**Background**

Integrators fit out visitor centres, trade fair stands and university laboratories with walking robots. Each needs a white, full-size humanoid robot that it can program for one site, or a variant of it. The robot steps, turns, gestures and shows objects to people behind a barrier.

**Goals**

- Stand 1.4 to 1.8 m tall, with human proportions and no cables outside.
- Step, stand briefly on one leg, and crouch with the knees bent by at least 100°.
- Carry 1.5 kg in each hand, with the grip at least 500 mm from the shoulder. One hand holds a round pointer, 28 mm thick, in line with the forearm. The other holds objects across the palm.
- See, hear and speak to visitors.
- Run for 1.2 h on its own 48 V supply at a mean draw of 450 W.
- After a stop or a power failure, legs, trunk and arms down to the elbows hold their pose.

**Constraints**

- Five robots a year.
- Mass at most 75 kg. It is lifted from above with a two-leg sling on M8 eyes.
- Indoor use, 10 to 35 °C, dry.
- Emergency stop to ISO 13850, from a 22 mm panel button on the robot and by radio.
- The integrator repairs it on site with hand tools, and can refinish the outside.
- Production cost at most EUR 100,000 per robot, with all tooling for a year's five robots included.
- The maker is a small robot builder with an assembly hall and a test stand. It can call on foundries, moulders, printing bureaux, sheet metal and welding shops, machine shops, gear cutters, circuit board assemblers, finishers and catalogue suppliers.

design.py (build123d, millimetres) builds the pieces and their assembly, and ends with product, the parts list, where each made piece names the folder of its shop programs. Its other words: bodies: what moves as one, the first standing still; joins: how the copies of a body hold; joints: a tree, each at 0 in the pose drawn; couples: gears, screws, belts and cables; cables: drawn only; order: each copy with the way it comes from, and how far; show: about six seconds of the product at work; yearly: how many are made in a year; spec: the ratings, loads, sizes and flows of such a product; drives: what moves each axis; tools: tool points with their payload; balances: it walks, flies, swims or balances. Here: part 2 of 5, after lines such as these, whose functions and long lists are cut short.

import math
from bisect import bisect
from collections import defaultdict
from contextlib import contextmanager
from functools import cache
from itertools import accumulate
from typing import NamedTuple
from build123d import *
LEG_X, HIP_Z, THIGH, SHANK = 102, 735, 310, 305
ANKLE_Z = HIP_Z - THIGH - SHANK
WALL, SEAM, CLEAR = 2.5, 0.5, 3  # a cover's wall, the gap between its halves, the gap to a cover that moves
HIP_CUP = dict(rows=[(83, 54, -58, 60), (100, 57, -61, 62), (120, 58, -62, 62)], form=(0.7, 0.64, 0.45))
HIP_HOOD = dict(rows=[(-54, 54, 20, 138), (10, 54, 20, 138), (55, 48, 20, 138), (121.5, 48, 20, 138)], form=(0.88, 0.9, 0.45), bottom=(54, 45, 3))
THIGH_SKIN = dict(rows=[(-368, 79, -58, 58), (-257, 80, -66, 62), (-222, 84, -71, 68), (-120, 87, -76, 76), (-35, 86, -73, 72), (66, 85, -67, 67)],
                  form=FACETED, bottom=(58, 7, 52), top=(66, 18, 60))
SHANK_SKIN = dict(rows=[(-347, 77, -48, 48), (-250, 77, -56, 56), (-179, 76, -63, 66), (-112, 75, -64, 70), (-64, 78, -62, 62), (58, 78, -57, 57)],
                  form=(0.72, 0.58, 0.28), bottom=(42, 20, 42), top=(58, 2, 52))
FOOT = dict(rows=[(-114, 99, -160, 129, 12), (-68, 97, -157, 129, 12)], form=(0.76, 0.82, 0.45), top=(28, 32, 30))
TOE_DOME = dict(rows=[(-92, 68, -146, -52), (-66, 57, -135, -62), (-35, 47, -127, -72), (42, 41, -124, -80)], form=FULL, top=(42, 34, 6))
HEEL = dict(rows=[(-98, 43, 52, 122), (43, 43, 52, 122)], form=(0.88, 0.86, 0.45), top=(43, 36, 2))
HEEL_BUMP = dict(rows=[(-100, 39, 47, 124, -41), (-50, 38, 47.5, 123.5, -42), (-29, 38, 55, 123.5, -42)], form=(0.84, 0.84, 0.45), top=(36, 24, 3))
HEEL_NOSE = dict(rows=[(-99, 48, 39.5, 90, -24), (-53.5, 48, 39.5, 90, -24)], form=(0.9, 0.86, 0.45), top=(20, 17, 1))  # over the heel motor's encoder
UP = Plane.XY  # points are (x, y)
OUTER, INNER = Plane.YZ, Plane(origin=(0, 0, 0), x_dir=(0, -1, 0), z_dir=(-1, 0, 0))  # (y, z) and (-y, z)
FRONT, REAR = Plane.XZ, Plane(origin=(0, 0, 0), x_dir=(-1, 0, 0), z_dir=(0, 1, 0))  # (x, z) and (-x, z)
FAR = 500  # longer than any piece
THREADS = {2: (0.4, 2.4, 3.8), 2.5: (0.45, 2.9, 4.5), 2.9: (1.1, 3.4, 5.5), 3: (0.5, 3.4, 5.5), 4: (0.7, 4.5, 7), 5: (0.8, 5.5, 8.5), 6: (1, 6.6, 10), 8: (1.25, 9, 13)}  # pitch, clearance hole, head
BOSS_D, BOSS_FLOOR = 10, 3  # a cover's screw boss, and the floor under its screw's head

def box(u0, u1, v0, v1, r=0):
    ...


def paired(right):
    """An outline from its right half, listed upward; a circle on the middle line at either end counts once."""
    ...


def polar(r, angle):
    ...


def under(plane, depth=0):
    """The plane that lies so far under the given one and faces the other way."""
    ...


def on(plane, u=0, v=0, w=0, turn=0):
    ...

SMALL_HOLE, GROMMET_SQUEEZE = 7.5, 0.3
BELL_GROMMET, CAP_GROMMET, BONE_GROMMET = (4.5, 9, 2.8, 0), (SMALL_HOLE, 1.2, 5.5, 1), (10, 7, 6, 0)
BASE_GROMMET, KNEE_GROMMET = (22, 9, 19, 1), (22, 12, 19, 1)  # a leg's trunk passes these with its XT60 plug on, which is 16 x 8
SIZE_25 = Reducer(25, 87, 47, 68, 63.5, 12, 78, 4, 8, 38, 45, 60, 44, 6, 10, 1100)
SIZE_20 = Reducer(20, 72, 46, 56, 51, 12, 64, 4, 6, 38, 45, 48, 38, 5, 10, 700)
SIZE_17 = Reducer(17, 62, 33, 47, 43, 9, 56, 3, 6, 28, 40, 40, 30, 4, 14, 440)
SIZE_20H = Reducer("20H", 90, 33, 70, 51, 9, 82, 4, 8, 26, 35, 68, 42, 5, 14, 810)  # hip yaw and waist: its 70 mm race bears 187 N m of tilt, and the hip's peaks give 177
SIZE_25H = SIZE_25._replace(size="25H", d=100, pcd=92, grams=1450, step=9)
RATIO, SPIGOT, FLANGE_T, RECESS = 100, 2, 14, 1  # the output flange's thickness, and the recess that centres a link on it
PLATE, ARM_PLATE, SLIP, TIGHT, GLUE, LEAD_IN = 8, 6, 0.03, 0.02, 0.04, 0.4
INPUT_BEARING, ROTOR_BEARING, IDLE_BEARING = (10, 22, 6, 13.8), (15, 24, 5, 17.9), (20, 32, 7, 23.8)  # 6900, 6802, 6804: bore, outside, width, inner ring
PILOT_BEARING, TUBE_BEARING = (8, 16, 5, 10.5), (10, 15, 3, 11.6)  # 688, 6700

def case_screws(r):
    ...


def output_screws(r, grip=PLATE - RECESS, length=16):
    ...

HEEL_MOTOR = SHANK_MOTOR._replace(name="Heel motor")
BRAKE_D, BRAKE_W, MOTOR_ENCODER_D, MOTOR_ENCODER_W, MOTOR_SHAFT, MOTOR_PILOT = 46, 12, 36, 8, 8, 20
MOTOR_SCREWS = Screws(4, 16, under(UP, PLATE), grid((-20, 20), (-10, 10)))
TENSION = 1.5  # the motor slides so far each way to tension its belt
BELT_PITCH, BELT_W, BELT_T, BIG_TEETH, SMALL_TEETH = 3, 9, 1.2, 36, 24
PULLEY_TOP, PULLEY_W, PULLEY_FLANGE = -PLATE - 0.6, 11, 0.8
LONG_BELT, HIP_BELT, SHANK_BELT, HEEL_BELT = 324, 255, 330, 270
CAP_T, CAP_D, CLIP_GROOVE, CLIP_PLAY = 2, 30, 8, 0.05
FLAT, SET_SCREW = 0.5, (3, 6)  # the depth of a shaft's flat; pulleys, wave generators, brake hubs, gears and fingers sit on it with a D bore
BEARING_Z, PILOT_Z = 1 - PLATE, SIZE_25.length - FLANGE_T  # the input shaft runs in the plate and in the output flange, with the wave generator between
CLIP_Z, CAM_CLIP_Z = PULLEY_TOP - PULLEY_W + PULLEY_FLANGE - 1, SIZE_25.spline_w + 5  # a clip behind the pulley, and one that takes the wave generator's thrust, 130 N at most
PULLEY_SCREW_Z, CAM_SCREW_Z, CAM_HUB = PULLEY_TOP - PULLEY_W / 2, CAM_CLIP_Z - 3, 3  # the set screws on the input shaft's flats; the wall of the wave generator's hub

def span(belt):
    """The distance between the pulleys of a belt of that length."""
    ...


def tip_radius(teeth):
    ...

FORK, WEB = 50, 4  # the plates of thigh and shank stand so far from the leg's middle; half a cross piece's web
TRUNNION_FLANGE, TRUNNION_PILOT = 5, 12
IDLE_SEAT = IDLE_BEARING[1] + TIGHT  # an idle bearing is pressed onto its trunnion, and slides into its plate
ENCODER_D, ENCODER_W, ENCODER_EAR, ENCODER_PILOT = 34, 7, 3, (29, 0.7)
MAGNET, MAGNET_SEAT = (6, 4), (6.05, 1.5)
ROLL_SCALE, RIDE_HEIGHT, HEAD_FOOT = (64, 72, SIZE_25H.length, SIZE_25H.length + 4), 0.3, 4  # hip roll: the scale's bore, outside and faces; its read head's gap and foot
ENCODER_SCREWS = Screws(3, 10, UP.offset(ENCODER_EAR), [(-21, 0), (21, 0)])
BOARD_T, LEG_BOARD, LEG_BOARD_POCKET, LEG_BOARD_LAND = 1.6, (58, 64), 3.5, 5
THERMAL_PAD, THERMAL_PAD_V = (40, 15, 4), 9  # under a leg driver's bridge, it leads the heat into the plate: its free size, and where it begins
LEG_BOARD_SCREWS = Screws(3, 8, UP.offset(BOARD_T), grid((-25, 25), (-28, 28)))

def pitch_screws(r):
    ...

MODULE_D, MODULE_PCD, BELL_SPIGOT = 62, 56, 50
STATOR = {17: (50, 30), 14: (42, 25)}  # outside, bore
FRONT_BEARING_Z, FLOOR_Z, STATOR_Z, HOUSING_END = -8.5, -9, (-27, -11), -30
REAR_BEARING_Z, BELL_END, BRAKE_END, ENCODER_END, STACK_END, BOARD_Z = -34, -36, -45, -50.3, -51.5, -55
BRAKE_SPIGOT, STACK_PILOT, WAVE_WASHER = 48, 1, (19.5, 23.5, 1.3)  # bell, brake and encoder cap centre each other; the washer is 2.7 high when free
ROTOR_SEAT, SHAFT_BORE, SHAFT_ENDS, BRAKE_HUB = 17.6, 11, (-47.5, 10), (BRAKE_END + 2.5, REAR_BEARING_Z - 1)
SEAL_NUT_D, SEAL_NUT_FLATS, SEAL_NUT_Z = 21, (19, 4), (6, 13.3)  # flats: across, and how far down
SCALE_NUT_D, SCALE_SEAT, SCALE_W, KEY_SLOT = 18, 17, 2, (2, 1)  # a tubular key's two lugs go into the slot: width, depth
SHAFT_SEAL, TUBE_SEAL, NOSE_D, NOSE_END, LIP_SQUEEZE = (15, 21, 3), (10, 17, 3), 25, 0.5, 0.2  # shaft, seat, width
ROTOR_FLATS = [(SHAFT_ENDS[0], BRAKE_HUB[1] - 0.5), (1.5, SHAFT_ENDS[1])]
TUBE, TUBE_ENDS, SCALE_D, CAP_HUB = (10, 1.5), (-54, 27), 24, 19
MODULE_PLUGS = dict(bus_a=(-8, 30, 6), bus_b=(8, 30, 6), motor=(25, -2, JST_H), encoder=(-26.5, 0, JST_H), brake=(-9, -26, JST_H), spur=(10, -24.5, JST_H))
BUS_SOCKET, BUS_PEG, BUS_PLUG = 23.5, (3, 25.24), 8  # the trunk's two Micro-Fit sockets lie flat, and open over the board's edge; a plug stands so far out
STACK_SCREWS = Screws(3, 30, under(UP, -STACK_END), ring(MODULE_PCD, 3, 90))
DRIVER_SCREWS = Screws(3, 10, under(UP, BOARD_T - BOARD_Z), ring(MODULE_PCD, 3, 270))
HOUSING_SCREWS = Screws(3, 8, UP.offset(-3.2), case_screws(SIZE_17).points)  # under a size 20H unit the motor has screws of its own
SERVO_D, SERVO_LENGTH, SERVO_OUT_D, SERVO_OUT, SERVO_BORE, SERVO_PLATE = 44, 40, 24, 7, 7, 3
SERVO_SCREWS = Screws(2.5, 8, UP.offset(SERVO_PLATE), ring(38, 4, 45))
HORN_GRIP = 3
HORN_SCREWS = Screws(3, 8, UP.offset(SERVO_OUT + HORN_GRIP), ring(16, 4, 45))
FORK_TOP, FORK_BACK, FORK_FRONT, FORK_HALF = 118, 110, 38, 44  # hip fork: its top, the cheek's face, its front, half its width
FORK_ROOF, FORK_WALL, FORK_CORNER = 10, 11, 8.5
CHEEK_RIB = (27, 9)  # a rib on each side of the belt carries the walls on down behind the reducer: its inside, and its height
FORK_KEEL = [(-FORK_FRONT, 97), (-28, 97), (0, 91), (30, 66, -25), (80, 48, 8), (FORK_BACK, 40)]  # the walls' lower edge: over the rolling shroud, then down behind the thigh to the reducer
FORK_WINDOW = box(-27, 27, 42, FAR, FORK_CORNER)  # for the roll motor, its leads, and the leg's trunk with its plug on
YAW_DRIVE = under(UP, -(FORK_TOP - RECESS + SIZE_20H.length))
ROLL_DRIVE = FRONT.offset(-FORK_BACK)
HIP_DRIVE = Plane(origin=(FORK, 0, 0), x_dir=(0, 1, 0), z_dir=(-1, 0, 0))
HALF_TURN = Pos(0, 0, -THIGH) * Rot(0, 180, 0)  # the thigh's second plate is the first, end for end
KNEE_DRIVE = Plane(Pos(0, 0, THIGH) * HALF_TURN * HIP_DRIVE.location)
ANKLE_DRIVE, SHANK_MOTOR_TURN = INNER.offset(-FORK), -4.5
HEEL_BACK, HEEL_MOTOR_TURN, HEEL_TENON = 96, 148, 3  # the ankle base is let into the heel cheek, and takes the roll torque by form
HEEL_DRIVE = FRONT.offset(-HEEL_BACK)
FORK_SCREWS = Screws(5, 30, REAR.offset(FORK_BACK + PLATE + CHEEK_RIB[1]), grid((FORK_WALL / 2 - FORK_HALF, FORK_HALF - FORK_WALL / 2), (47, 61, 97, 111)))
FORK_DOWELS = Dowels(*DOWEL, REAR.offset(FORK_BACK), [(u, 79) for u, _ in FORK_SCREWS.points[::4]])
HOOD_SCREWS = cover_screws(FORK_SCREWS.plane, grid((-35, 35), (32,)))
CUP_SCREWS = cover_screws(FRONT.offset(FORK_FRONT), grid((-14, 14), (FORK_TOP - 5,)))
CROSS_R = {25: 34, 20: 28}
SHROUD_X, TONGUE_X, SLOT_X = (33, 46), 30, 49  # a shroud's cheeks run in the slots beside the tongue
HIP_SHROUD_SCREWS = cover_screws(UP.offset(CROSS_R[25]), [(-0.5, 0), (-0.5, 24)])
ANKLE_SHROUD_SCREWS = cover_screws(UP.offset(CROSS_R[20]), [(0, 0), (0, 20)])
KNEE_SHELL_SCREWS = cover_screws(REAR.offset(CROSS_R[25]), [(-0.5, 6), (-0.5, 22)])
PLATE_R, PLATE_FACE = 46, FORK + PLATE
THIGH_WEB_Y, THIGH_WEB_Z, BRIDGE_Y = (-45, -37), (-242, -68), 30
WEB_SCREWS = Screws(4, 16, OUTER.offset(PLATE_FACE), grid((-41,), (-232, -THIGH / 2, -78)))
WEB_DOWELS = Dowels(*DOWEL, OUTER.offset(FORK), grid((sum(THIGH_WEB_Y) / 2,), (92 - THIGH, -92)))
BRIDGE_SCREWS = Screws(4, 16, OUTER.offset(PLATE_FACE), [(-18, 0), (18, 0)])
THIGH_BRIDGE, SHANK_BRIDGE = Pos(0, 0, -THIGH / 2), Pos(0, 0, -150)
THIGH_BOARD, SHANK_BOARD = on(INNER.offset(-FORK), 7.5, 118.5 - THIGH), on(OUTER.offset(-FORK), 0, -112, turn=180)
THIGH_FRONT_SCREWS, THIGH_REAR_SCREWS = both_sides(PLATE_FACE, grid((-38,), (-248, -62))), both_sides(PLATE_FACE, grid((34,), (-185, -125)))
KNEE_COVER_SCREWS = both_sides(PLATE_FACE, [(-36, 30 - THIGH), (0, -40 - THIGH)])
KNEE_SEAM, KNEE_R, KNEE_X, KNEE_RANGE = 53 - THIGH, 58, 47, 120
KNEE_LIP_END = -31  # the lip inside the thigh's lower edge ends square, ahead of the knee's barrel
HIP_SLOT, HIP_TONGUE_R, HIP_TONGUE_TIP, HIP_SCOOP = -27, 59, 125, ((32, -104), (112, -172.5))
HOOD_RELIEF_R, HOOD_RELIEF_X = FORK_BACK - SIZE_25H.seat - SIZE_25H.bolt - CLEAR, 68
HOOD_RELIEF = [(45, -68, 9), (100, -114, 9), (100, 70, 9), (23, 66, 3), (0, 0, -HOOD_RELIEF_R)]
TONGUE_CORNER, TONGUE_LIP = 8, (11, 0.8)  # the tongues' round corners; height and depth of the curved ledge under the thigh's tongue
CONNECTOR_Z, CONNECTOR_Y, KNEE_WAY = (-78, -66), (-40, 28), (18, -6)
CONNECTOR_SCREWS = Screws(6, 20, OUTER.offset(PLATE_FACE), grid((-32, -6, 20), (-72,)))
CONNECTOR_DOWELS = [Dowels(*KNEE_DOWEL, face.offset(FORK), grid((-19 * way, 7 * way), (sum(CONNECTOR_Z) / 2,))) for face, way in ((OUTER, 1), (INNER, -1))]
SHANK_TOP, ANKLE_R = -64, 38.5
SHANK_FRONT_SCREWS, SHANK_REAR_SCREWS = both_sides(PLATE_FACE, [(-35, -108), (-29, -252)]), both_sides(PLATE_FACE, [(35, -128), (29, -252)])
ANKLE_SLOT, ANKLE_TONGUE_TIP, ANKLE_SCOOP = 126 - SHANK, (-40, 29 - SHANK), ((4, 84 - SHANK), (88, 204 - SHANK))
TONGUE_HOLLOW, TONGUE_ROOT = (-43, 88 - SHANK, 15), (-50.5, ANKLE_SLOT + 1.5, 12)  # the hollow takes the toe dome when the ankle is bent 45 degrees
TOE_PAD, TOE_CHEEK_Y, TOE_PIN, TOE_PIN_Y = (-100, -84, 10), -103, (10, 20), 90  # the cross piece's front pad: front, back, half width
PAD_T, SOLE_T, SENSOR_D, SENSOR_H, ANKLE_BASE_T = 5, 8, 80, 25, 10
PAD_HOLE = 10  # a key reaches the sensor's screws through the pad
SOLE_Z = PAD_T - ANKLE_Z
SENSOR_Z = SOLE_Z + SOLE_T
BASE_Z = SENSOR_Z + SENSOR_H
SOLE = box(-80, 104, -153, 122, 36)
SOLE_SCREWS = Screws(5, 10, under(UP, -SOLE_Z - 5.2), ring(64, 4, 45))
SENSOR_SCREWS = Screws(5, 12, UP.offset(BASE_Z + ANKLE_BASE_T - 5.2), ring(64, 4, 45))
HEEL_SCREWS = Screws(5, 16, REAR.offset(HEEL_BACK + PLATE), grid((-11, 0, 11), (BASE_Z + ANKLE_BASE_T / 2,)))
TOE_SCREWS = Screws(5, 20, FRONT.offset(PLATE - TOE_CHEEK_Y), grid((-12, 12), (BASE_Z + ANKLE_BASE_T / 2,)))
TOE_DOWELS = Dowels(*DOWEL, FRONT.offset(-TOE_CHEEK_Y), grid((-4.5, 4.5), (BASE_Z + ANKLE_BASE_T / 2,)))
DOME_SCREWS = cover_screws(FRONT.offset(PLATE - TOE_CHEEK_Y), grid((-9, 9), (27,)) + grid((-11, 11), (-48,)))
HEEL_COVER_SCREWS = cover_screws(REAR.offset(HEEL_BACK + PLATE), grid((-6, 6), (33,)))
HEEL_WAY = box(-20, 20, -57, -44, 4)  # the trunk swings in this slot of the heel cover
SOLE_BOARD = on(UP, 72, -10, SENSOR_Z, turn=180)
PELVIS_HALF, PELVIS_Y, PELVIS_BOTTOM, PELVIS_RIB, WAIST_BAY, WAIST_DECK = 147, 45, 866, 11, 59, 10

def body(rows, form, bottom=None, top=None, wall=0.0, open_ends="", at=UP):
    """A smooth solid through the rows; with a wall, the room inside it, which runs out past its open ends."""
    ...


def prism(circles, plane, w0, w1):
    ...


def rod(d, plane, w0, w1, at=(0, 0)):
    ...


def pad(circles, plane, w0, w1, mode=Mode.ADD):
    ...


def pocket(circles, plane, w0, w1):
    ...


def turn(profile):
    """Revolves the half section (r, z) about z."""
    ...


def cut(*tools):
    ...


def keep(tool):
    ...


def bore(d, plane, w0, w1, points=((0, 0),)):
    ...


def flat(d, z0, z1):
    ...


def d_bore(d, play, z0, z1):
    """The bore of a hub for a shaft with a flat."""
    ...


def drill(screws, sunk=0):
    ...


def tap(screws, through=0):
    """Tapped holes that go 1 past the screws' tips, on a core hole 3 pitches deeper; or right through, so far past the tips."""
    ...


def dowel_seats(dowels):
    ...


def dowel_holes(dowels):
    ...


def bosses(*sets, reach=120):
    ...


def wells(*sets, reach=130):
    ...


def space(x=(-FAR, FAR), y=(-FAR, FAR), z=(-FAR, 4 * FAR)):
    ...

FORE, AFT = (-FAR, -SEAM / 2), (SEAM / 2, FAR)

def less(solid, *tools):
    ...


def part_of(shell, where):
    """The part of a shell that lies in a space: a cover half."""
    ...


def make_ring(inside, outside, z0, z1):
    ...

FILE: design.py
@cache
def make_wave_generator(r):
    hub, rim, top = r.shaft / 2 + CAM_HUB, r.teeth_d / 2 - 1, r.spline_w - 1
    face = SEAL_NUT_Z[0] if r.hollow else CAM_CLIP_Z
    with BuildPart() as cam:
        turn([(0, 1), (rim, 1), (rim, top), (rim - 5, top), (rim - 6, top - 3), (hub, top - 3), (hub, face), (0, face)])
        bore(r.shaft + SLIP, UP, 1, 2)
        d_bore(r.shaft, SLIP, 2, face)
        if not r.hollow:
            bore(SET_SCREW[0], set_screw_seat(r.shaft, CAM_SCREW_Z), -SET_SCREW[1], 0)
    return cam.part


# ================================================================ belt drives of the legs
def belt_seat(r, frame, belt, turned=0):
    """Cuts a belt drive's seats in the plate that lies under the frame."""
    bore(r.pilot, frame, -SPIGOT - CAP_T, 0)
    bore(CAP_D + 0.5, frame, BEARING_Z, 0)
    bore(INPUT_BEARING[1] - 3, frame, -PLATE, 0)
    tap(case_screws(r).at(frame.location), through=1)
    motor = on(on(frame, turn=turned), 0, span(belt))
    pocket([(0, -TENSION, MOTOR_PILOT / 2 + 0.1), (0, TENSION, MOTOR_PILOT / 2 + 0.1)], motor, -PLATE, 0)
    for u, v in MOTOR_SCREWS.points:
        pocket([(u, v - TENSION, THREADS[4][1] / 2), (u, v + TENSION, THREADS[4][1] / 2)], motor, -PLATE, 0)


def idle_seat(bearing, face):
    """Cuts the seat of an idle bearing under the face, and the pilot and holes of its encoder on the far side."""
    bore(IDLE_SEAT if bearing == IDLE_BEARING else bearing[1] - TIGHT, face, -bearing[2], 0)
    bore(bearing[1] - 3, face, -PLATE, 0)
    bore(ENCODER_PILOT[0], face, -PLATE, 1 - PLATE)
    tap(ENCODER_SCREWS.at(under(face, PLATE).location), through=1)


def board_seat(face, through=4):
    """A pocket for the leads under a leg driver, whose corners lie on the plate."""
    (u, v), (land_u, land_v) = (s / 2 for s in LEG_BOARD), (s - LEG_BOARD_LAND for s in LEG_BOARD_SCREWS.points[-1])
    pocket(box(-u, u, -land_v, land_v, 4), face, -LEG_BOARD_POCKET, 0)
    pocket(box(-land_u, land_u, -v, v, 4), face, -LEG_BOARD_POCKET, 0)
    tap(LEG_BOARD_SCREWS.at(face.location), through)


def output_seat(r, frame, grip=PLATE - RECESS, length=16, hole=TRUNNION_PILOT, sunk=0):
    """Cuts the recess, screw holes and centre hole by which a link sits on a reducer's output."""
    bore(r.out_d, frame, r.length - RECESS, r.length)
    drill(output_screws(r, grip, length).at(frame.location), sunk)
    if hole:
        bore(hole, frame, r.length, r.length + grip + sunk)


def input_cap_profile(r):
    """The cap's lip and the plate's floor shut the input bearing in."""
    pilot, seat, mouth, lip = (r.pilot - SLIP) / 2, (INPUT_BEARING[1] - TIGHT) / 2, BEARING_Z + 0.1, BEARING_Z + INPUT_BEARING[2]
    return [(seat + LEAD_IN, mouth), (CAP_D / 2, mouth), (CAP_D / 2, -SPIGOT - CAP_T), (pilot - LEAD_IN, -SPIGOT - CAP_T), (pilot, LEAD_IN - SPIGOT - CAP_T), (pilot, -SPIGOT),
            (CAP_D / 2, -SPIGOT), (CAP_D / 2, 0), (seat - 1.5, 0), (seat - 1.5, lip), (seat, lip), (seat, mouth + LEAD_IN)]


@cache
def make_input_cap(r):
    with BuildPart() as cap:
        turn(input_cap_profile(r))
    return cap.part


INPUT_ENDS, INPUT_COLLAR = (CLIP_Z - 1.5, PILOT_Z + PILOT_BEARING[2] + 0.5), (13, BEARING_Z + INPUT_BEARING[2], 1)
INPUT_GROOVES = [(CLIP_Z - CLIP_PLAY, CLIP_Z + 1), (CAM_CLIP_Z, CAM_CLIP_Z + 1 + CLIP_PLAY)]
INPUT_FLATS = [(INPUT_ENDS[0], PULLEY_TOP - 0.5), (INPUT_COLLAR[2] + 0.5, PILOT_Z)]


def input_shaft_profile():
    r, (low, high), (collar, under_collar, over_collar) = INPUT_BEARING[0] / 2, INPUT_ENDS, INPUT_COLLAR
    journal = PILOT_BEARING[0] / 2
    return [(0, low), (r - LEAD_IN, low), (r, low + LEAD_IN), (r, under_collar), (collar / 2, under_collar), (collar / 2, over_collar), (r, over_collar),
            (r, PILOT_Z), (journal, PILOT_Z), (journal, high - LEAD_IN), (journal - LEAD_IN, high), (0, high)]


@cache
def make_input_shaft():
    with BuildPart() as shaft:
        turn(input_shaft_profile())
        cut(*(make_ring(CLIP_GROOVE, 12, *groove) for groove in INPUT_GROOVES))
        for z0, z1 in INPUT_FLATS:
            flat(INPUT_BEARING[0], z0, z1)
    return shaft.part


@cache
def make_pulley(teeth, hole):
    """The big pulley has no outer flange: the belt is looped round the small one and slides on from the side."""
    tip, big = tip_radius(teeth), teeth == BIG_TEETH
    bottom = PULLEY_TOP - PULLEY_W + big * PULLEY_FLANGE
    with BuildPart() as pulley:
        add(rod(2 * tip, UP, bottom, PULLEY_TOP))
        cut(*(prism([(tip - 1.2, -0.5), (tip + 0.1, -1), (tip + 0.1, 1), (tip - 1.2, 0.5)], on(UP, turn=360 * k / teeth), bottom, PULLEY_TOP) for k in range(teeth)))
        add(rod(2 * tip + 4, UP, PULLEY_TOP - PULLEY_FLANGE, PULLEY_TOP))
        add(rod(INPUT_COLLAR[0], UP, PULLEY_TOP, BEARING_Z) if big else rod(2 * tip + 4, UP, bottom, bottom + PULLEY_FLANGE))
        d_bore(hole, SLIP, bottom, PULLEY_TOP - 1)
        bore(hole + SLIP, UP, PULLEY_TOP - 1, 0)
        bore(SET_SCREW[0], set_screw_seat(hole), -SET_SCREW[1], tip)
    return pulley.part


def set_screw_seat(hole, z=PULLEY_SCREW_Z):
    """The top of a hub's set screw, whose tip bears on the shaft's flat."""
    return on(REAR, 0, z, hole / 2 - FLAT + SET_SCREW[1])


@cache
def make_set_screw():
    d, length = SET_SCREW
    with BuildPart() as screw:
        turn([(0, -length), (0.38 * d, -length), (d / 2, 0.12 * d - length), (d / 2, 0), (0, 0)])
        pocket([polar(0.29 * d, 60 * k) for k in range(6)], UP, -0.65 * d, 0)
    return screw.part


@cache
def make_belt(length):
    big, small, z = tip_radius(BIG_TEETH), tip_radius(SMALL_TEETH), PULLEY_TOP - (PULLEY_W + BELT_W) / 2
    with BuildPart() as belt:
        pad([(0, 0, big + BELT_T), (0, span(length), small + BELT_T)], UP, z, z + BELT_W)
        pocket([(0, 0, big), (0, span(length), small)], UP, z, z + BELT_W)
    return belt.part


@cache
def make_motor_stator(m):
    hole, gap = MOTOR_SHAFT / 2 + 0.05, m.d / 4 + 0.5
    with BuildPart() as stator:
        turn([(hole, -2), (MOTOR_PILOT / 2, -2), (MOTOR_PILOT / 2, 0), (m.d / 2, 0), (m.d / 2, m.length - 1), (m.d / 2 - 1, m.length), (hole, m.length),
              (hole, m.length - 4), (gap, m.length - 4), (gap, 7), (hole, 7)])
        tap(MOTOR_SCREWS, through=1)
    return stator.part


@cache
def make_motor_rotor(m):
    r, bottom, top = MOTOR_SHAFT / 2, PULLEY_TOP - PULLEY_W, m.length + BRAKE_W + 3
    with BuildPart() as rotor:
        turn([(0, bottom), (r, bottom), (r, 7.1), (m.d / 4, 7.1), (m.d / 4, m.length - 4.1), (r, m.length - 4.1), (r, top), (0, top)])
        flat(MOTOR_SHAFT, bottom, PULLEY_TOP)
    return rotor.part


def make_motor_brake(m):
    return make_ring(MOTOR_SHAFT + 0.4, BRAKE_D, m.length, m.length + BRAKE_W)


@cache
def make_motor_encoder(m):
    z = m.length + BRAKE_W
    with BuildPart() as encoder:
        add(rod(MOTOR_ENCODER_D, UP, z, z + MOTOR_ENCODER_W))
        bore(MOTOR_SHAFT + 1, UP, z, z + 4)
    return encoder.part


def magnet_seat(end):
    bore(MAGNET_SEAT[0], UP, end - MAGNET_SEAT[1], end)


def trunnion_profile(r):
    web, journal, stem = FORK + WEB, IDLE_BEARING[0] / 2, IDLE_BEARING[3] / 2 - 0.15
    pilot, end = (TRUNNION_PILOT - SLIP) / 2, 2 * FORK + IDLE_BEARING[2]
    return [(0, web - 4), (pilot - LEAD_IN, web - 4), (pilot, web - 4 + LEAD_IN), (pilot, web), (r.out_d / 2, web), (r.out_d / 2, web + TRUNNION_FLANGE),
            (stem + 1.5, web + TRUNNION_FLANGE), (stem, web + TRUNNION_FLANGE + 1.5), (stem, 2 * FORK), (journal, 2 * FORK), (journal, end - LEAD_IN), (journal - LEAD_IN, end), (0, end)]


@cache
def make_trunnion(r):
    with BuildPart() as trunnion:
        turn(trunnion_profile(r))
        magnet_seat(2 * FORK + IDLE_BEARING[2])
        drill(pitch_screws(r))
    return trunnion.part


@cache
def make_joint_encoder():
    with BuildPart() as encoder:
        add(rod(ENCODER_D, UP, 0, ENCODER_W))
        pad([(*p, 4) for p in ENCODER_SCREWS.points], UP, 0, ENCODER_EAR)
        add(make_ring(ENCODER_PILOT[0] - 4, ENCODER_PILOT[0] - SLIP, -ENCODER_PILOT[1], 0))
        bore(12, UP, 0, 3.5)
        drill(ENCODER_SCREWS)
    return encoder.part


@cache
def make_leg_driver():
    with BuildPart() as board:
        pad(box(-LEG_BOARD[0] / 2, LEG_BOARD[0] / 2, -LEG_BOARD[1] / 2, LEG_BOARD[1] / 2, 4), UP, 0, BOARD_T)
        bore(3.2, UP, 0, BOARD_T, LEG_BOARD_SCREWS.points)
    return board.part


@cache
def make_thermal_pad():
    """It is drawn squeezed to the pocket's depth."""
    length, width, _ = THERMAL_PAD
    with BuildPart() as filler:
        pad(box(-length / 2, length / 2, THERMAL_PAD_V, THERMAL_PAD_V + width), UP, -LEG_BOARD_POCKET, 0)
    return filler.part


# ================================================================ coaxial modules
def module_seat(r, frame):
    """Cuts a module's pilot bore and screw holes in the plate under the frame."""
    bore(r.pilot, frame, -ARM_PLATE, 0)
    drill(case_screws(r).at(frame.location))


def wide_module_seat(frame):
    """Cuts the seats of a size 20H unit and, in line under it, of a size 17 motor."""
    bore(SIZE_20H.pilot, frame, HOUSING_SCREWS.plane.origin.Z, 0)
    bore(SIZE_17.pilot, frame, -ARM_PLATE, 0)
    bore(MODULE_D + 1, frame, -WAIST_DECK, -ARM_PLATE)
    drill(HOUSING_SCREWS.at(frame.location))
    tap(case_screws(SIZE_20H).at(frame.location))


def housing_profile(r):
    pilot, seat, stator, rim = (r.pilot - SLIP) / 2, (ROTOR_BEARING[1] + SLIP) / 2, STATOR[r.size][0] / 2, MODULE_D / 2
    nose, shoulder = -SPIGOT - 0.1, FRONT_BEARING_Z + ROTOR_BEARING[2]
    seal, floor = SHAFT_SEAL[1] / 2, NOSE_END - SHAFT_SEAL[2]
    mouth = [(stator, STATOR_Z[0]), (BELL_SPIGOT / 2, STATOR_Z[0])] if 2 * stator < BELL_SPIGOT else []
    return [(BELL_SPIGOT / 2 + LEAD_IN, HOUSING_END), (rim, HOUSING_END), (rim, -ARM_PLATE), (pilot, -ARM_PLATE), (pilot, nose - LEAD_IN), (pilot - LEAD_IN, nose),
            (NOSE_D / 2, nose), (NOSE_D / 2, NOSE_END), (seal + LEAD_IN, NOSE_END), (seal, NOSE_END - LEAD_IN), (seal, floor), (seal - 0.5, floor),
            (seal - 0.5, shoulder), (seat, shoulder), (seat, FLOOR_Z + LEAD_IN), (seat + LEAD_IN, FLOOR_Z), (stator - 2.5, FLOOR_Z),
            (stator - 2.5, STATOR_Z[1]), (stator, STATOR_Z[1]), *mouth, (BELL_SPIGOT / 2, HOUSING_END + LEAD_IN)]


@cache
def make_housing(r):
    with BuildPart() as housing:
        turn(housing_profile(r))
        tap(case_screws(r))
        tap(STACK_SCREWS)
    return housing.part


LEAD_HOLE = (5.5, [(0, 18.5)])  # the leads pass the brake, the encoder and the driver here
MOTOR_LEAD = (0, 17.2)


def bell_profile():
    """The rear bearing slides in its seat, against a nested wave washer that holds the rotor against the wave generator's thrust."""
    spigot, seat, top, low, floor = (BELL_SPIGOT - SLIP) / 2, (ROTOR_BEARING[1] + TIGHT) / 2, HOUSING_END + 2, BELL_END - STACK_PILOT, REAR_BEARING_Z - WAVE_WASHER[2]
    return [(seat - 2, low), (spigot - LEAD_IN, low), (spigot, low + LEAD_IN), (spigot, BELL_END), (MODULE_D / 2, BELL_END), (MODULE_D / 2, HOUSING_END), (spigot, HOUSING_END),
            (spigot, top - LEAD_IN), (spigot - LEAD_IN, top), (seat + LEAD_IN, top), (seat, top - LEAD_IN), (seat, floor), (seat - 2, floor)]


def make_wave_washer():
    return make_ring(*WAVE_WASHER[:2], REAR_BEARING_Z - WAVE_WASHER[2], REAR_BEARING_Z)


@cache
def make_end_bell():
    with BuildPart() as bell:
        turn(bell_profile())
        drill(STACK_SCREWS)
        bore(BELL_GROMMET[0], UP, BELL_END - STACK_PILOT, 0, [MOTOR_LEAD])
    return bell.part


def rotor_shaft_profile():
    end, journal, (low, high), rear = SIZE_17.shaft / 2, ROTOR_BEARING[0] / 2, SHAFT_ENDS, REAR_BEARING_Z + ROTOR_BEARING[2]
    front = FRONT_BEARING_Z + ROTOR_BEARING[2]
    return [(SHAFT_BORE / 2, low), (end - LEAD_IN, low), (end, low + LEAD_IN), (end, BRAKE_HUB[1]), (journal - 0.2, BRAKE_HUB[1]), (journal, BRAKE_HUB[1] + 0.2), (journal, rear), (ROTOR_SEAT / 2, rear),
            (ROTOR_SEAT / 2, FRONT_BEARING_Z), (journal, FRONT_BEARING_Z), (journal, front + 0.5), (journal - 0.05, front + 1), (journal - 0.05, 1), (end, 1),
            (end, high - LEAD_IN), (end - LEAD_IN, high), (SHAFT_BORE / 2, high)]


@cache
def make_rotor_shaft():
    with BuildPart() as shaft:
        turn(rotor_shaft_profile())
        for z0, z1 in ROTOR_FLATS:
            flat(SIZE_17.shaft, z0, z1)
    return shaft.part


@cache
def make_lip_seal(seal):
    """Its back lies on z = 0, and its lip points at the grease."""
    shaft, seat, width = seal[0] / 2, seal[1] / 2 + LIP_SQUEEZE / 2, seal[2]
    with BuildPart() as part:
        turn([(shaft + 0.5, 0), (seat - 0.3, 0), (seat, 0.5), (seat, width), (seat - 1, width), (seat - 1, 1), (shaft + 1.2, 1), (shaft + 0.6, width - 0.5), (shaft - LIP_SQUEEZE, width - 1)])
    return part.part


def seal_nut_profile():
    (low, high), hole, seat, r = SEAL_NUT_Z, SIZE_17.shaft / 2, TUBE_SEAL[1] / 2, SEAL_NUT_D / 2
    return [(hole, low), (r - LEAD_IN, low), (r, low + LEAD_IN), (r, high), (seat + LEAD_IN, high), (seat, high - LEAD_IN), (seat, high - TUBE_SEAL[2]), (hole, high - TUBE_SEAL[2])]


@cache
def make_seal_nut():
    (across, depth), top = SEAL_NUT_FLATS, SEAL_NUT_Z[1]
    with BuildPart() as nut:
        turn(seal_nut_profile())
        for side in (-1, 1):
            pocket(box(-FAR, FAR, *sorted((side * across / 2, side * FAR))), UP, top - depth, top)
    return nut.part


def key_slot(end):
    pocket(box(-FAR, FAR, -KEY_SLOT[0] / 2, KEY_SLOT[0] / 2), UP, end, end + KEY_SLOT[1])


def scale_nut_profile():
    low, high, hole, seat, r = SHAFT_ENDS[0], BRAKE_HUB[0], SIZE_17.shaft / 2, SCALE_SEAT / 2, SCALE_NUT_D / 2
    return [(hole, low), (seat - 0.3, low), (seat, low + 0.3), (seat, low + SCALE_W), (r, low + SCALE_W), (r, high - 0.3), (r - 0.3, high), (hole, high)]


@cache
def make_scale_nut():
    with BuildPart() as nut:
        turn(scale_nut_profile())
        key_slot(SHAFT_ENDS[0])
    return nut.part


def make_stator(r):
    return make_ring(STATOR[r.size][1], STATOR[r.size][0] - GLUE, *STATOR_Z)


def make_rotor(r):
    return make_ring(ROTOR_SEAT + GLUE, STATOR[r.size][1] - 1, STATOR_Z[0] + 2, STATOR_Z[1] - 2)


BRAKE_DISC_Z = (BELL_END - 5, BELL_END - 3)


@cache
def make_module_brake():
    (low, high), spigot = BRAKE_DISC_Z, BRAKE_SPIGOT - SLIP
    with BuildPart() as brake:
        turn([(9.3, BRAKE_END), (MODULE_D / 2, BRAKE_END), (MODULE_D / 2, BELL_END), (9.3, BELL_END), (9.3, high + 0.1), (15.4, high + 0.1), (15.4, low - 0.1), (9.3, low - 0.1)])
        add(make_ring(spigot - 4, spigot, BRAKE_END - STACK_PILOT, BRAKE_END))
        bore(BELL_SPIGOT, UP, BELL_END - STACK_PILOT - 0.2, BELL_END)
        drill(STACK_SCREWS)
        bore(LEAD_HOLE[0], UP, BRAKE_END, 0, LEAD_HOLE[1])
    return brake.part


@cache
def make_brake_disc():
    # The friction disc slides on the splines of its hub; the two are drawn as one
    low, high = BRAKE_HUB
    with BuildPart() as disc:
        turn([(0, low), (8.8, low), (8.8, BRAKE_DISC_Z[0]), (15, BRAKE_DISC_Z[0]), (15, BRAKE_DISC_Z[1]), (8.8, BRAKE_DISC_Z[1]), (8.8, high), (0, high)])
        d_bore(SIZE_17.shaft, SLIP, low, high - 1)
        bore(SIZE_17.shaft + SLIP, UP, high - 1, high)
    return disc.part


def encoder_cap_profile():
    """The cap holds the encoder's head and the cable tube's rear bearing in line; the bearing floats in it."""
    rim, room, seat, hub, low = MODULE_D / 2, BRAKE_SPIGOT / 2, (TUBE_BEARING[1] + TIGHT) / 2, CAP_HUB / 2, TUBE_ENDS[0]
    return [(seat + LEAD_IN, low), (hub - LEAD_IN, low), (hub, low + LEAD_IN), (hub, STACK_END), (rim, STACK_END), (rim, BRAKE_END), (room + LEAD_IN, BRAKE_END), (room, BRAKE_END - LEAD_IN),
            (room, ENCODER_END), (seat, ENCODER_END), (seat, low + LEAD_IN)]


@cache
def make_encoder_cap():
    with BuildPart() as cap:
        turn(encoder_cap_profile())
        drill(STACK_SCREWS)
        tap(DRIVER_SCREWS, through=2)
        bore(CAP_GROMMET[0], UP, STACK_END, 0, LEAD_HOLE[1])
    return cap.part


@cache
def make_ring_encoder():
    with BuildPart() as head:
        add(make_ring(SCALE_D + 2 * RIDE_HEIGHT, BRAKE_SPIGOT - GLUE, ENCODER_END, BRAKE_END - STACK_PILOT - 0.2))
        bore(LEAD_HOLE[0], UP, ENCODER_END, 0, LEAD_HOLE[1])
    return head.part


def make_motor_scale():
    return make_ring(SCALE_SEAT + GLUE, SCALE_D, SHAFT_ENDS[0], SHAFT_ENDS[0] + SCALE_W)


@cache
def make_output_scale():
    """Its hub stops against the tube's bearing."""
    hole, hub, low, web, top = (TUBE[0] + GLUE) / 2, TUBE_BEARING[3] / 2, TUBE_ENDS[0] + TUBE_BEARING[2], ENCODER_END + 0.5, SHAFT_ENDS[0] - 0.5
    with BuildPart() as scale:
        turn([(hole, low), (hub, low), (hub, web), (SCALE_D / 2, web), (SCALE_D / 2, top), (hole, top)])
    return scale.part


def make_spacer():
    return make_ring(3.2, 6, 0, STACK_END - BOARD_Z)


def tube_profile():
    r, hole, (low, high) = TUBE[0] / 2, TUBE[0] / 2 - TUBE[1], TUBE_ENDS
    return [(hole, low), (r, low), (r, high - 0.7), (r - 0.7, high), (hole, high)]


@cache
def make_cable_tube():
    with BuildPart() as tube:
        turn(tube_profile())
        key_slot(TUBE_ENDS[0])
    return tube.part


BOARD_HOLE = 9


@cache
def make_module_driver():
    with BuildPart() as board:
        add(make_ring(BOARD_HOLE, MODULE_D + 2, 0, BOARD_T))
        bore(3.2, UP, 0, BOARD_T, DRIVER_SCREWS.points)
        bore(BUS_PEG[0], UP, 0, BOARD_T, [(MODULE_PLUGS[name][0], BUS_PEG[1]) for name in ("bus_a", "bus_b")])
        bore(LEAD_HOLE[0], UP, 0, BOARD_T, [(u, -v) for u, v in LEAD_HOLE[1]])
    return board.part


# ================================================================ geared servos (bought)
def servo_seat(frame, relief=0):
    """Cuts a servo's holes in the wall that lies on its front face; a thicker wall is relieved for its case."""
    bore(SERVO_OUT_D + 1, frame, 0, SERVO_PLATE)
    drill(SERVO_SCREWS.at(frame.location))
    if relief:
        bore(SERVO_D + 0.2, frame, -relief, 0)


def horn_seat(frame, sunk=0):
    drill(HORN_SCREWS.at(frame.location), sunk)
    bore(SMALL_HOLE, frame, SERVO_OUT, SERVO_OUT + HORN_GRIP + sunk)


@cache
def make_servo():
    r = SERVO_OUT_D / 2 + 0.05
    with BuildPart() as case:
        turn([(SERVO_BORE / 2, -SERVO_LENGTH), (SERVO_D / 2 - 1, -SERVO_LENGTH), (SERVO_D / 2, 1 - SERVO_LENGTH), (SERVO_D / 2, 0), (r, 0), (r, -8), (SERVO_BORE / 2, -8)])
        tap(SERVO_SCREWS, through=1)
    return case.part


@cache
def make_servo_output():
    with BuildPart() as output:
        add(make_ring(SERVO_BORE, SERVO_OUT_D, -7.9, SERVO_OUT))
        tap(HORN_SCREWS, through=1)
    return output.part


# ================================================================ hip: origin where its axes cross
@cache
def make_hip_fork():
    """A box that is open below: a wall runs round the yaw seat and back along both sides, where the cheek closes it.
    On one leg (470 N) the roll axis tilts 0.06 degrees; with the pitch drive's peak moment on top it tilts 0.3, and walls and ribs carry about 95 MPa."""
    inside = FORK_HALF - FORK_WALL
    with BuildPart() as fork:
        pad([*FORK_KEEL, (FORK_BACK, FORK_TOP), (-FORK_FRONT, FORK_TOP)], OUTER, -FORK_HALF, FORK_HALF)
        keep(prism(box(-FORK_HALF, FORK_HALF, -FORK_FRONT, FAR, 24), UP, 0, FORK_TOP))
        pocket(box(-inside, inside, FORK_KEEL[1][0], FAR, 14), UP, 0, FORK_TOP - FORK_ROOF)
        pocket(FORK_WINDOW, UP, 0, FORK_TOP)
        output_seat(SIZE_20H, YAW_DRIVE, FORK_ROOF - RECESS, hole=0)
        tap(FORK_SCREWS)
        dowel_seats(FORK_DOWELS)
        tap(CUP_SCREWS)
    return fork.part


@cache
def make_hip_cheek():
    inside, back = CHEEK_RIB[0], -PLATE - CHEEK_RIB[1]
    with BuildPart() as cheek:
        pad(paired([(0, 0, SIZE_25H.d / 2), (FORK_HALF + 20, 48, -20), (FORK_HALF - 3, FORK_TOP - 3, 3)]), ROLL_DRIVE, back, 0)
        pocket(box(-inside, inside, -FAR, FAR), ROLL_DRIVE, back, -PLATE)
        pocket(box(-FAR, FAR, -FAR, -8), ROLL_DRIVE, back, -PLATE)
        belt_seat(SIZE_25H, ROLL_DRIVE, HIP_BELT)
        tap(case_screws(SIZE_25H).at(ROLL_DRIVE.location), through=CHEEK_RIB[1] + 1)
        drill(FORK_SCREWS)
        bore(FORK_DOWELS.hole, ROLL_DRIVE, back, 0, FORK_DOWELS.points)
        tap(HOOD_SCREWS)
    return cheek.part


def cross_seats(r, roll, pitch):
    output_seat(r, roll, hole=0)
    output_seat(r, pitch, FORK + WEB - r.length, 20)


@cache
def make_hip_cross():
    size, back = CROSS_R[25], FORK_BACK - SIZE_25.length + RECESS
    with BuildPart() as cross:
        pad([(0, 0, size), (back, -size), (back, size)], OUTER, -WEB, WEB)
        pad(box(-size, size, -size, size, 30), REAR, back - PLATE, back)
        cross_seats(SIZE_25, ROLL_DRIVE, HIP_DRIVE)
        cut(less(rod(4 * size, ROLL_DRIVE, 0, ROLL_SCALE[3]), rod(ROLL_SCALE[0] - GLUE, ROLL_DRIVE, 0, ROLL_SCALE[3])))
        tap(HIP_SHROUD_SCREWS)
    return cross.part


def shroud(barrel, cheek, hole, arc, screws):
    """A barrel over the cross piece, between two cheeks that run in the slots of a leg cover."""
    for x0, x1 in (SHROUD_X, (-SHROUD_X[1], -SHROUD_X[0])):
        pad(cheek, OUTER, x0, x1)
    bore(hole, OUTER, -FAR, FAR)
    start, end = arc
    sector = prism([(0, 0), polar(200, start), polar(200, (start + end) / 2), polar(200, end)], OUTER, -SHROUD_X[0], SHROUD_X[0])
    outside = rod(2 * barrel, OUTER, -SHROUD_X[0], SHROUD_X[0]) & sector
    add(less(outside, less(rod(2 * (barrel - WALL), OUTER, -FORK, FORK), bosses(screws))))

@cache
def make_hip_shroud():
    front, top, edge = -50, 81, 58
    cheek = [(0, 0, 62), (38, top - 12, 12), (front + 14, top - 14, 14), (front, edge - 6)]
    with BuildPart() as cover:
        shroud(52, cheek, SIZE_25.d + 3, (46, 212), HIP_SHROUD_SCREWS)
        add(less(prism(box(front, 22, edge, top, 8), OUTER, -SHROUD_X[0], SHROUD_X[0]), rod(2 * (HIP_TONGUE_R + 4), OUTER, -FORK, FORK)))
        cut(space(y=(46, FAR)), space(z=(-FAR, -38)), *wells(HIP_SHROUD_SCREWS))
    return cover.part


@cache
def make_hip_cup():
    with BuildPart() as cup:
        add(body(**HIP_CUP))
        cut(less(body(**HIP_CUP, wall=WALL, open_ends="bottom top"), bosses(CUP_SCREWS)))
        cut(space(y=(46, FAR)), *wells(CUP_SCREWS))
    return cup.part


@cache
def make_hip_hood():
    with BuildPart() as hood:
        add(body(**HIP_HOOD))
        cut(less(body(**HIP_HOOD, wall=WALL), bosses(HOOD_SCREWS)))
        pocket([(-FAR, -FAR), (72, -FAR), (72, 42), (47, 88), (47, FAR), (-FAR, FAR)], OUTER, -FAR, FAR)
        pocket(box(-30, 30, 0, 76, 10), UP, FORK_TOP - FORK_ROOF, FAR)
        cut(*wells(HOOD_SCREWS))
    return hood.part


# ================================================================ thigh: origin on the hip's pitch axis
def thigh_outline(gap=0):
    waist, wide = (30, 52, gap - 10), (34, 94, 10 + gap)
    rear = [(waist[0], waist[1] - THIGH, waist[2]), (wide[0], wide[1] - THIGH, wide[2]), (wide[0], -wide[1], wide[2]), (waist[0], -waist[1], waist[2])]
    return [(0, -THIGH, PLATE_R + gap), *rear, (0, 0, PLATE_R + gap)]


@cache
def make_thigh_plate():
    with BuildPart() as plate:
        pad(thigh_outline(), OUTER, FORK, PLATE_FACE)
        belt_seat(SIZE_25, HIP_DRIVE, LONG_BELT)
        idle_seat(IDLE_BEARING, on(INNER.offset(-FORK), 0, -THIGH))
        board_seat(THIGH_BOARD)
        pocket(box(-28, 12, -76, -52, 8), OUTER, FORK, PLATE_FACE - 3)
        pocket(box(-28, 12, 30 - THIGH, 72 - THIGH, 8), OUTER, FORK, PLATE_FACE)
        drill(WEB_SCREWS)
        dowel_holes(WEB_DOWELS)
        drill(BRIDGE_SCREWS.at(THIGH_BRIDGE))
        for screws in (THIGH_FRONT_SCREWS[0], THIGH_REAR_SCREWS[0], KNEE_COVER_SCREWS[0], KNEE_COVER_SCREWS[1].at(HALF_TURN)):
            tap(screws, through=4)
    return plate.part


@cache
def make_thigh_web():
    with BuildPart() as web:
        pad(box(-FORK, FORK, *THIGH_WEB_Z), REAR, *THIGH_WEB_Y)
        for z in (THIGH_WEB_Z[0] + 12, -THIGH / 2 + 6):
            pocket(box(-34, 34, z, z + 69, 12), REAR, *THIGH_WEB_Y)
        tap(WEB_SCREWS)
        tap(WEB_SCREWS.at(HALF_TURN))
        dowel_seats(WEB_DOWELS)
        dowel_seats(WEB_DOWELS.at(HALF_TURN))
    return web.part


@cache
def make_leg_bridge():
    with BuildPart() as bridge:
        pad(box(-FORK, FORK, -BRIDGE_Y, BRIDGE_Y), UP, -PLATE / 2, PLATE / 2)
        pocket(box(-34, 34, -19, 19, 10), UP, -PLATE / 2, PLATE / 2)
        tap(BRIDGE_SCREWS)
        tap(BRIDGE_SCREWS.at(Rot(0, 0, 180)))
    return bridge.part


def knee_relief(knee_z, way, wall):
    """What is cut from behind the knee so that it folds; way is 1 on the thigh and -1 on the shank."""
    angle, z = (180 - KNEE_RANGE) / 2, lambda d: knee_z + way * d
    y = lambda d: d * math.tan(math.radians(angle)) - (2 + wall) / math.cos(math.radians(angle))
    near = 12 - wall
    corners = [(y(near), z(near)), (150, z(near)), (150, z(200)), (y(200), z(200))][::way]
    return less(prism(corners, OUTER, -150, 150), rod(2 * (KNEE_R - 3 - wall), OUTER, -FAR, FAR, (0, knee_z)))


def scoop_floor(scoop, way):
    """The wall under a scoop, from its front end to its rear end; way is 1 if the scoop lies above it."""
    (y0, z0), (y1, z1) = scoop
    drop = WALL * math.hypot(y1 - y0, z1 - z0) / (y1 - y0)
    return prism([(y0, z0 - way * drop), (y1, z1 - way * drop), (y1, z1 + way), (y0, z0 + way)][::way], OUTER, -SLOT_X - 0.3, SLOT_X + 0.3)


def belt_guards(z0, z1, plate):
    """The side walls of a slot: they close in on the plates, and keep fingers from the belts."""
    return [less(prism(box(-FAR, FAR, z0, z1), OUTER, x, x + WALL + 0.5), prism(plate, OUTER, -FAR, FAR)) for x in (SLOT_X - 0.5, -SLOT_X - WALL)]


def hood_relief(wall):
    return prism([(y, z, r + wall) for y, z, r in HOOD_RELIEF], OUTER, -HOOD_RELIEF_X - wall, HOOD_RELIEF_X + wall)


@cache
def thigh_shell():
    screws = THIGH_FRONT_SCREWS + THIGH_REAR_SCREWS + KNEE_COVER_SCREWS
    lip = space((-SLOT_X, SLOT_X), (-FAR, KNEE_LIP_END), (KNEE_SEAM - 5, KNEE_SEAM + WALL))
    with BuildPart() as shell:
        add(less(body(**THIGH_SKIN), knee_relief(-THIGH, 1, 0), hood_relief(0)))
        cut(less(body(**THIGH_SKIN, wall=WALL), knee_relief(-THIGH, 1, WALL), hood_relief(WALL), belt_guards(-145, 100, thigh_outline(1)), [lip, scoop_floor(HIP_SCOOP, 1), *bosses(*screws)]))
        cut(prism([(-100, HIP_SLOT), (-50, HIP_SLOT), *HIP_SCOOP, (HIP_SCOOP[1][0], 100), (-100, 100)], OUTER, -SLOT_X, SLOT_X),
            rod(2 * (KNEE_R + CLEAR), OUTER, -SLOT_X - 0.3, SLOT_X + 0.3, (0, -THIGH)), *wells(*screws))
    return shell.part


@cache
def make_thigh_front():
    shell, outside, inside, (drop, depth) = thigh_shell(), HIP_TONGUE_R, HIP_TONGUE_R - WALL, TONGUE_LIP
    tongue = [(-71.6, HIP_SLOT - 1.5), (-69, HIP_SLOT - 1.5), (0, 0, -inside), polar(inside, HIP_TONGUE_TIP), polar(outside, HIP_TONGUE_TIP), (0, 0, outside)]
    ledge = (SLOT_X - 4) ** 2 / drop + drop
    with BuildPart() as cover:
        add(shell)
        keep(space(y=FORE, z=(KNEE_SEAM, FAR)))
        cut(less(rod(ledge, FRONT, 60, FAR, (0, HIP_SLOT - drop + ledge / 2)) & space(z=(-FAR, HIP_SLOT + 1)), body(**THIGH_SKIN, wall=depth)))
        add(prism(tongue, OUTER, -FORK, FORK) & prism(box(-TONGUE_X, TONGUE_X, -FAR, tongue[4][1] + 0.5, TONGUE_CORNER), FRONT, 0, FAR))
    return cover.part


@cache
def make_thigh_rear():
    with BuildPart() as cover:
        add(thigh_shell())
        keep(space(y=AFT, z=(KNEE_SEAM, FAR)))
        bore(SIZE_25H.d + 1, REAR, 0, FAR)  # it slides on over the hip roll's reducer
    return cover.part


@cache
def make_knee_cover(side):
    return part_of(thigh_shell(), space(x=sorted((side * (SLOT_X + 0.6), side * FAR)), z=(-FAR, KNEE_SEAM - SEAM)))


# ================================================================ shank: origin on the knee's axis
@cache
def make_knee_connector():
    size, (front, back), (bottom, top) = CROSS_R[25], CONNECTOR_Y, CONNECTOR_Z
    with BuildPart() as connector:
        pad([(front, top), (back, top), (31, -46, -12), (size - 8, -12, 8), (size - 6, size - 6, 6), (0, 0, size)], OUTER, -WEB, WEB)
        pad(box(front, back, bottom, top), OUTER, -FORK, FORK)
        output_seat(SIZE_25, KNEE_DRIVE, FORK + WEB - SIZE_25.length, 20)
        bore(KNEE_GROMMET[0], UP, bottom, top, [KNEE_WAY])
        tap(CONNECTOR_SCREWS)
        tap(CONNECTOR_SCREWS._replace(plane=INNER.offset(PLATE_FACE), points=[(-y, z) for y, z in CONNECTOR_SCREWS.points]))
        tap(KNEE_SHELL_SCREWS)
        for dowels in CONNECTOR_DOWELS:
            dowel_seats(dowels)
    return connector.part


def shank_outline(gap=0):
    return [(0, -SHANK, ANKLE_R + gap), (32, -112, 10 + gap), (24, SHANK_TOP - 5, 5 + gap), (-37, SHANK_TOP - 5, 5 + gap)]


def shank_plate(side):
    """The outline and screw holes that the shank's two plates share."""
    x0, x1 = sorted((side * FORK, side * PLATE_FACE))
    pad(shank_outline(), OUTER, x0, x1)
    pocket(box(-22, 20, *((-130, -88) if side > 0 else (-208, -166)), 10), OUTER, x0, x1)
    dowel_holes(CONNECTOR_DOWELS[side < 0])
    pocket(box(-18, 18, 46 - SHANK, 74 - SHANK, 8), OUTER, x0, x1 - 3 * (side > 0))  # under the belt it keeps a floor
    for screws in (CONNECTOR_SCREWS, BRIDGE_SCREWS.at(SHANK_BRIDGE)):
        bore(THREADS[screws.d][1], OUTER, x0, x1, [(y, z + screws.plane.origin.Z) for y, z in screws.points])
    for screws in (SHANK_FRONT_SCREWS, SHANK_REAR_SCREWS):
        tap(screws[side < 0], through=4)


@cache
def make_shank_drive_plate():
    with BuildPart() as plate:
        shank_plate(1)
        belt_seat(SIZE_20, on(ANKLE_DRIVE, 0, -SHANK), SHANK_BELT, SHANK_MOTOR_TURN)
    return plate.part


@cache
def make_shank_idle_plate():
    with BuildPart() as plate:
        shank_plate(-1)
        idle_seat(IDLE_BEARING, on(OUTER.offset(-FORK), 0, -SHANK))
        board_seat(SHANK_BOARD)
    return plate.part


def knee_shoulders(wall):
    """The room that the thigh's two knee covers take beside the shank's barrel."""
    reach, level = KNEE_R + CLEAR + wall, -49 - wall
    edge = math.sqrt(reach**2 - level**2)
    outline = [(-100, level), (-edge, level), (0, 0, reach), (edge, level), (100, level), (100, 100), (-100, 100)]
    return [prism(outline, plane, KNEE_X - wall, 120) for plane in (OUTER, INNER)]


@cache
def shank_shell():
    screws = SHANK_FRONT_SCREWS + SHANK_REAR_SCREWS
    (y0, z0), (y1, z1) = ANKLE_SCOOP
    with BuildPart() as shell:
        add(less(body(**SHANK_SKIN), knee_relief(0, -1, 0), knee_shoulders(0)))
        cut(less(body(**SHANK_SKIN, wall=WALL), knee_relief(0, -1, WALL), knee_shoulders(WALL), belt_guards(-FAR, -118, shank_outline(1)), [scoop_floor(ANKLE_SCOOP, -1), *bosses(*screws, KNEE_SHELL_SCREWS)]))
        cut(prism([(-100, -FAR), (y1, -FAR), (y1, z1), (y0, z0), (-50, ANKLE_SLOT), (-100, ANKLE_SLOT)], OUTER, -SLOT_X, SLOT_X),
            *(rod(SIZE_25.d + 7, side, BOSS_D, FORK) for side in (OUTER, INNER)), *wells(*screws, KNEE_SHELL_SCREWS))
    return shell.part


KNEE_SHELL_Z = -5  # the barrel's top is a piece of its own, for the printer's height


@cache
def make_shank_front():
    shell, (y, z), (*hollow, r), (*root, blend) = shank_shell(), ANKLE_TONGUE_TIP, TONGUE_HOLLOW, TONGUE_ROOT
    inside, outside = ((root[0] - radius, root[1] + 1) for radius in (blend - WALL, blend))
    tongue = [(y, z), (y + WALL, z), (*hollow, r + WALL), (*root, WALL - blend), inside, outside, (*root, blend), (*hollow, -r)]
    with BuildPart() as cover:
        add(shell)
        keep(space(y=FORE, z=(-FAR, KNEE_SHELL_Z - SEAM)))
        add(prism(tongue, OUTER, -FORK, FORK) & prism(box(-TONGUE_X, TONGUE_X, z - 0.5, 0, TONGUE_CORNER), FRONT, 0, FAR))
    return cover.part


@cache
def make_shank_rear():
    return part_of(shank_shell(), space(y=AFT, z=(-FAR, KNEE_SHELL_Z - SEAM)))


@cache
def make_knee_shell():
    return part_of(shank_shell(), space(z=(KNEE_SHELL_Z, FAR)))


# ================================================================ ankle and left foot: origin where the ankle's axes cross
@cache
def make_ankle_cross():
    size, back, (nose, neck, half) = CROSS_R[20], HEEL_BACK - SIZE_20.length + RECESS, TOE_PAD
    arm = [(-34, -7, -6), (-50, -8, -6), (neck, half), (nose, half), (nose, -half - 4), (-52, -24, 10)]  # it dips under the shank's tongue
    with BuildPart() as cross:
        pad([(back, -size), (back, size), (0, 0, size), *arm], OUTER, -WEB, FORK - SIZE_20.length + RECESS)
        pad(box(-size, size, -size, size, 21), REAR, back - PLATE, back)
        pad(box(nose, neck, -half, half), OUTER, -half, half)
        cross_seats(SIZE_20, HEEL_DRIVE, ANKLE_DRIVE)
        bore(TOE_PIN[0] - 2 * TIGHT, FRONT, TOE_PIN_Y - 1, -nose)
        tap(ANKLE_SHROUD_SCREWS)
    return cross.part


@cache
def make_ankle_shroud():
    with BuildPart() as cover:
        shroud(44, [(0, 0, 46), (0, 46, 24), (-26, 44, 22)], SIZE_20.d + 3, (48, 188), ANKLE_SHROUD_SCREWS)
        cut(space(y=(30, FAR)), space(z=(-FAR, -22)), *wells(ANKLE_SHROUD_SCREWS))
    return cover.part


@cache
def make_ankle_base():
    with BuildPart() as base:
        pad(paired([(20, TOE_CHEEK_Y), (30, -52, -10), (0, 0, SENSOR_D / 2), (28, 52, -10), (18, HEEL_BACK + HEEL_TENON)]), UP, BASE_Z, BASE_Z + ANKLE_BASE_T)
        bore(30, UP, BASE_Z, BASE_Z + ANKLE_BASE_T)
        drill(SENSOR_SCREWS, sunk=6)
        tap(HEEL_SCREWS)
        tap(TOE_SCREWS)
        dowel_seats(TOE_DOWELS)
    return base.part


@cache
def make_heel_cheek():
    u, v = polar(span(HEEL_BELT), 90 + HEEL_MOTOR_TURN)
    with BuildPart() as cheek:
        pad([(14, BASE_Z - 3, 4), (0, 0, ANKLE_R), (-45, -36, -10), (u, v, HEEL_MOTOR.d / 2 + 1), (-20, BASE_Z - 13, -6)], HEEL_DRIVE, -PLATE, 0)
        pocket(box(-20.5, 32, BASE_Z - SLIP / 2, BASE_Z + ANKLE_BASE_T + SLIP / 2, 2.2), HEEL_DRIVE, -HEEL_TENON, 0)
        belt_seat(SIZE_20, HEEL_DRIVE, HEEL_BELT, HEEL_MOTOR_TURN)
        drill(HEEL_SCREWS)
        tap(HEEL_COVER_SCREWS, through=4)
    return cheek.part


TOE_FACE = REAR.offset(TOE_CHEEK_Y)


@cache
def make_toe_cheek():
    with BuildPart() as cheek:
        pad(paired([(16, BASE_Z + 4, 4), (14, 0, 12), (8, 26, 6)]), TOE_FACE, -PLATE, 0)
        idle_seat(INPUT_BEARING, TOE_FACE)
        drill(TOE_SCREWS)
        dowel_holes(TOE_DOWELS)
        tap(DOME_SCREWS, through=4)
    return cheek.part


@cache
def make_force_sensor():
    with BuildPart() as sensor:
        turn([(0, SENSOR_Z), (SENSOR_D / 2, SENSOR_Z), (SENSOR_D / 2, SENSOR_Z + 11), (SENSOR_D / 2 - 2, SENSOR_Z + 11), (SENSOR_D / 2 - 2, BASE_Z - 11),
              (SENSOR_D / 2, BASE_Z - 11), (SENSOR_D / 2, BASE_Z), (0, BASE_Z)])
        tap(SOLE_SCREWS, through=1)
        tap(SENSOR_SCREWS, through=1)
    return sensor.part


@cache
def make_sole_plate():
    with BuildPart() as sole:
        pad(SOLE, UP, SOLE_Z, SENSOR_Z)
        for y0, y1 in ((-141, -52), (52, 105)):
            for x0, x1 in ((-66, -8), (8, 90)):
                pocket(box(x0, x1, y0, y1, 22), UP, SOLE_Z + 3, SENSOR_Z)
        drill(SOLE_SCREWS, sunk=6)
        board_seat(SOLE_BOARD)
    return sole.part


@cache
def make_sole_pad():
    with BuildPart() as rubber:
        pad(SOLE, UP, -ANKLE_Z, SOLE_Z)
        bore(PAD_HOLE, UP, -ANKLE_Z, SOLE_Z, SOLE_SCREWS.points)
    return rubber.part


@cache
def foot_shell():
    lumps, screws = (FOOT, TOE_DOME, HEEL, HEEL_BUMP, HEEL_NOSE), (DOME_SCREWS, HEEL_COVER_SCREWS)
    with BuildPart() as shell:
        for lump in lumps:
            add(body(**lump))
        for lump in lumps:
            cut(less(body(**lump, wall=WALL, open_ends="bottom"), bosses(*screws)))
        cut(rod(SIZE_20.d + 3, REAR, 44, 60), prism(HEEL_WAY, REAR, 44, 60), prism([(-14, -26, 10), (14, -26, 10), (0, 0, 15)], FRONT, 55, 94), *wells(*screws))
    return shell.part


@cache
def make_foot_cover(half):
    """half is 1 for the outer one and -1 for the inner one."""
    return part_of(foot_shell(), space(x=sorted((half * SEAM / 2, half * FAR))))
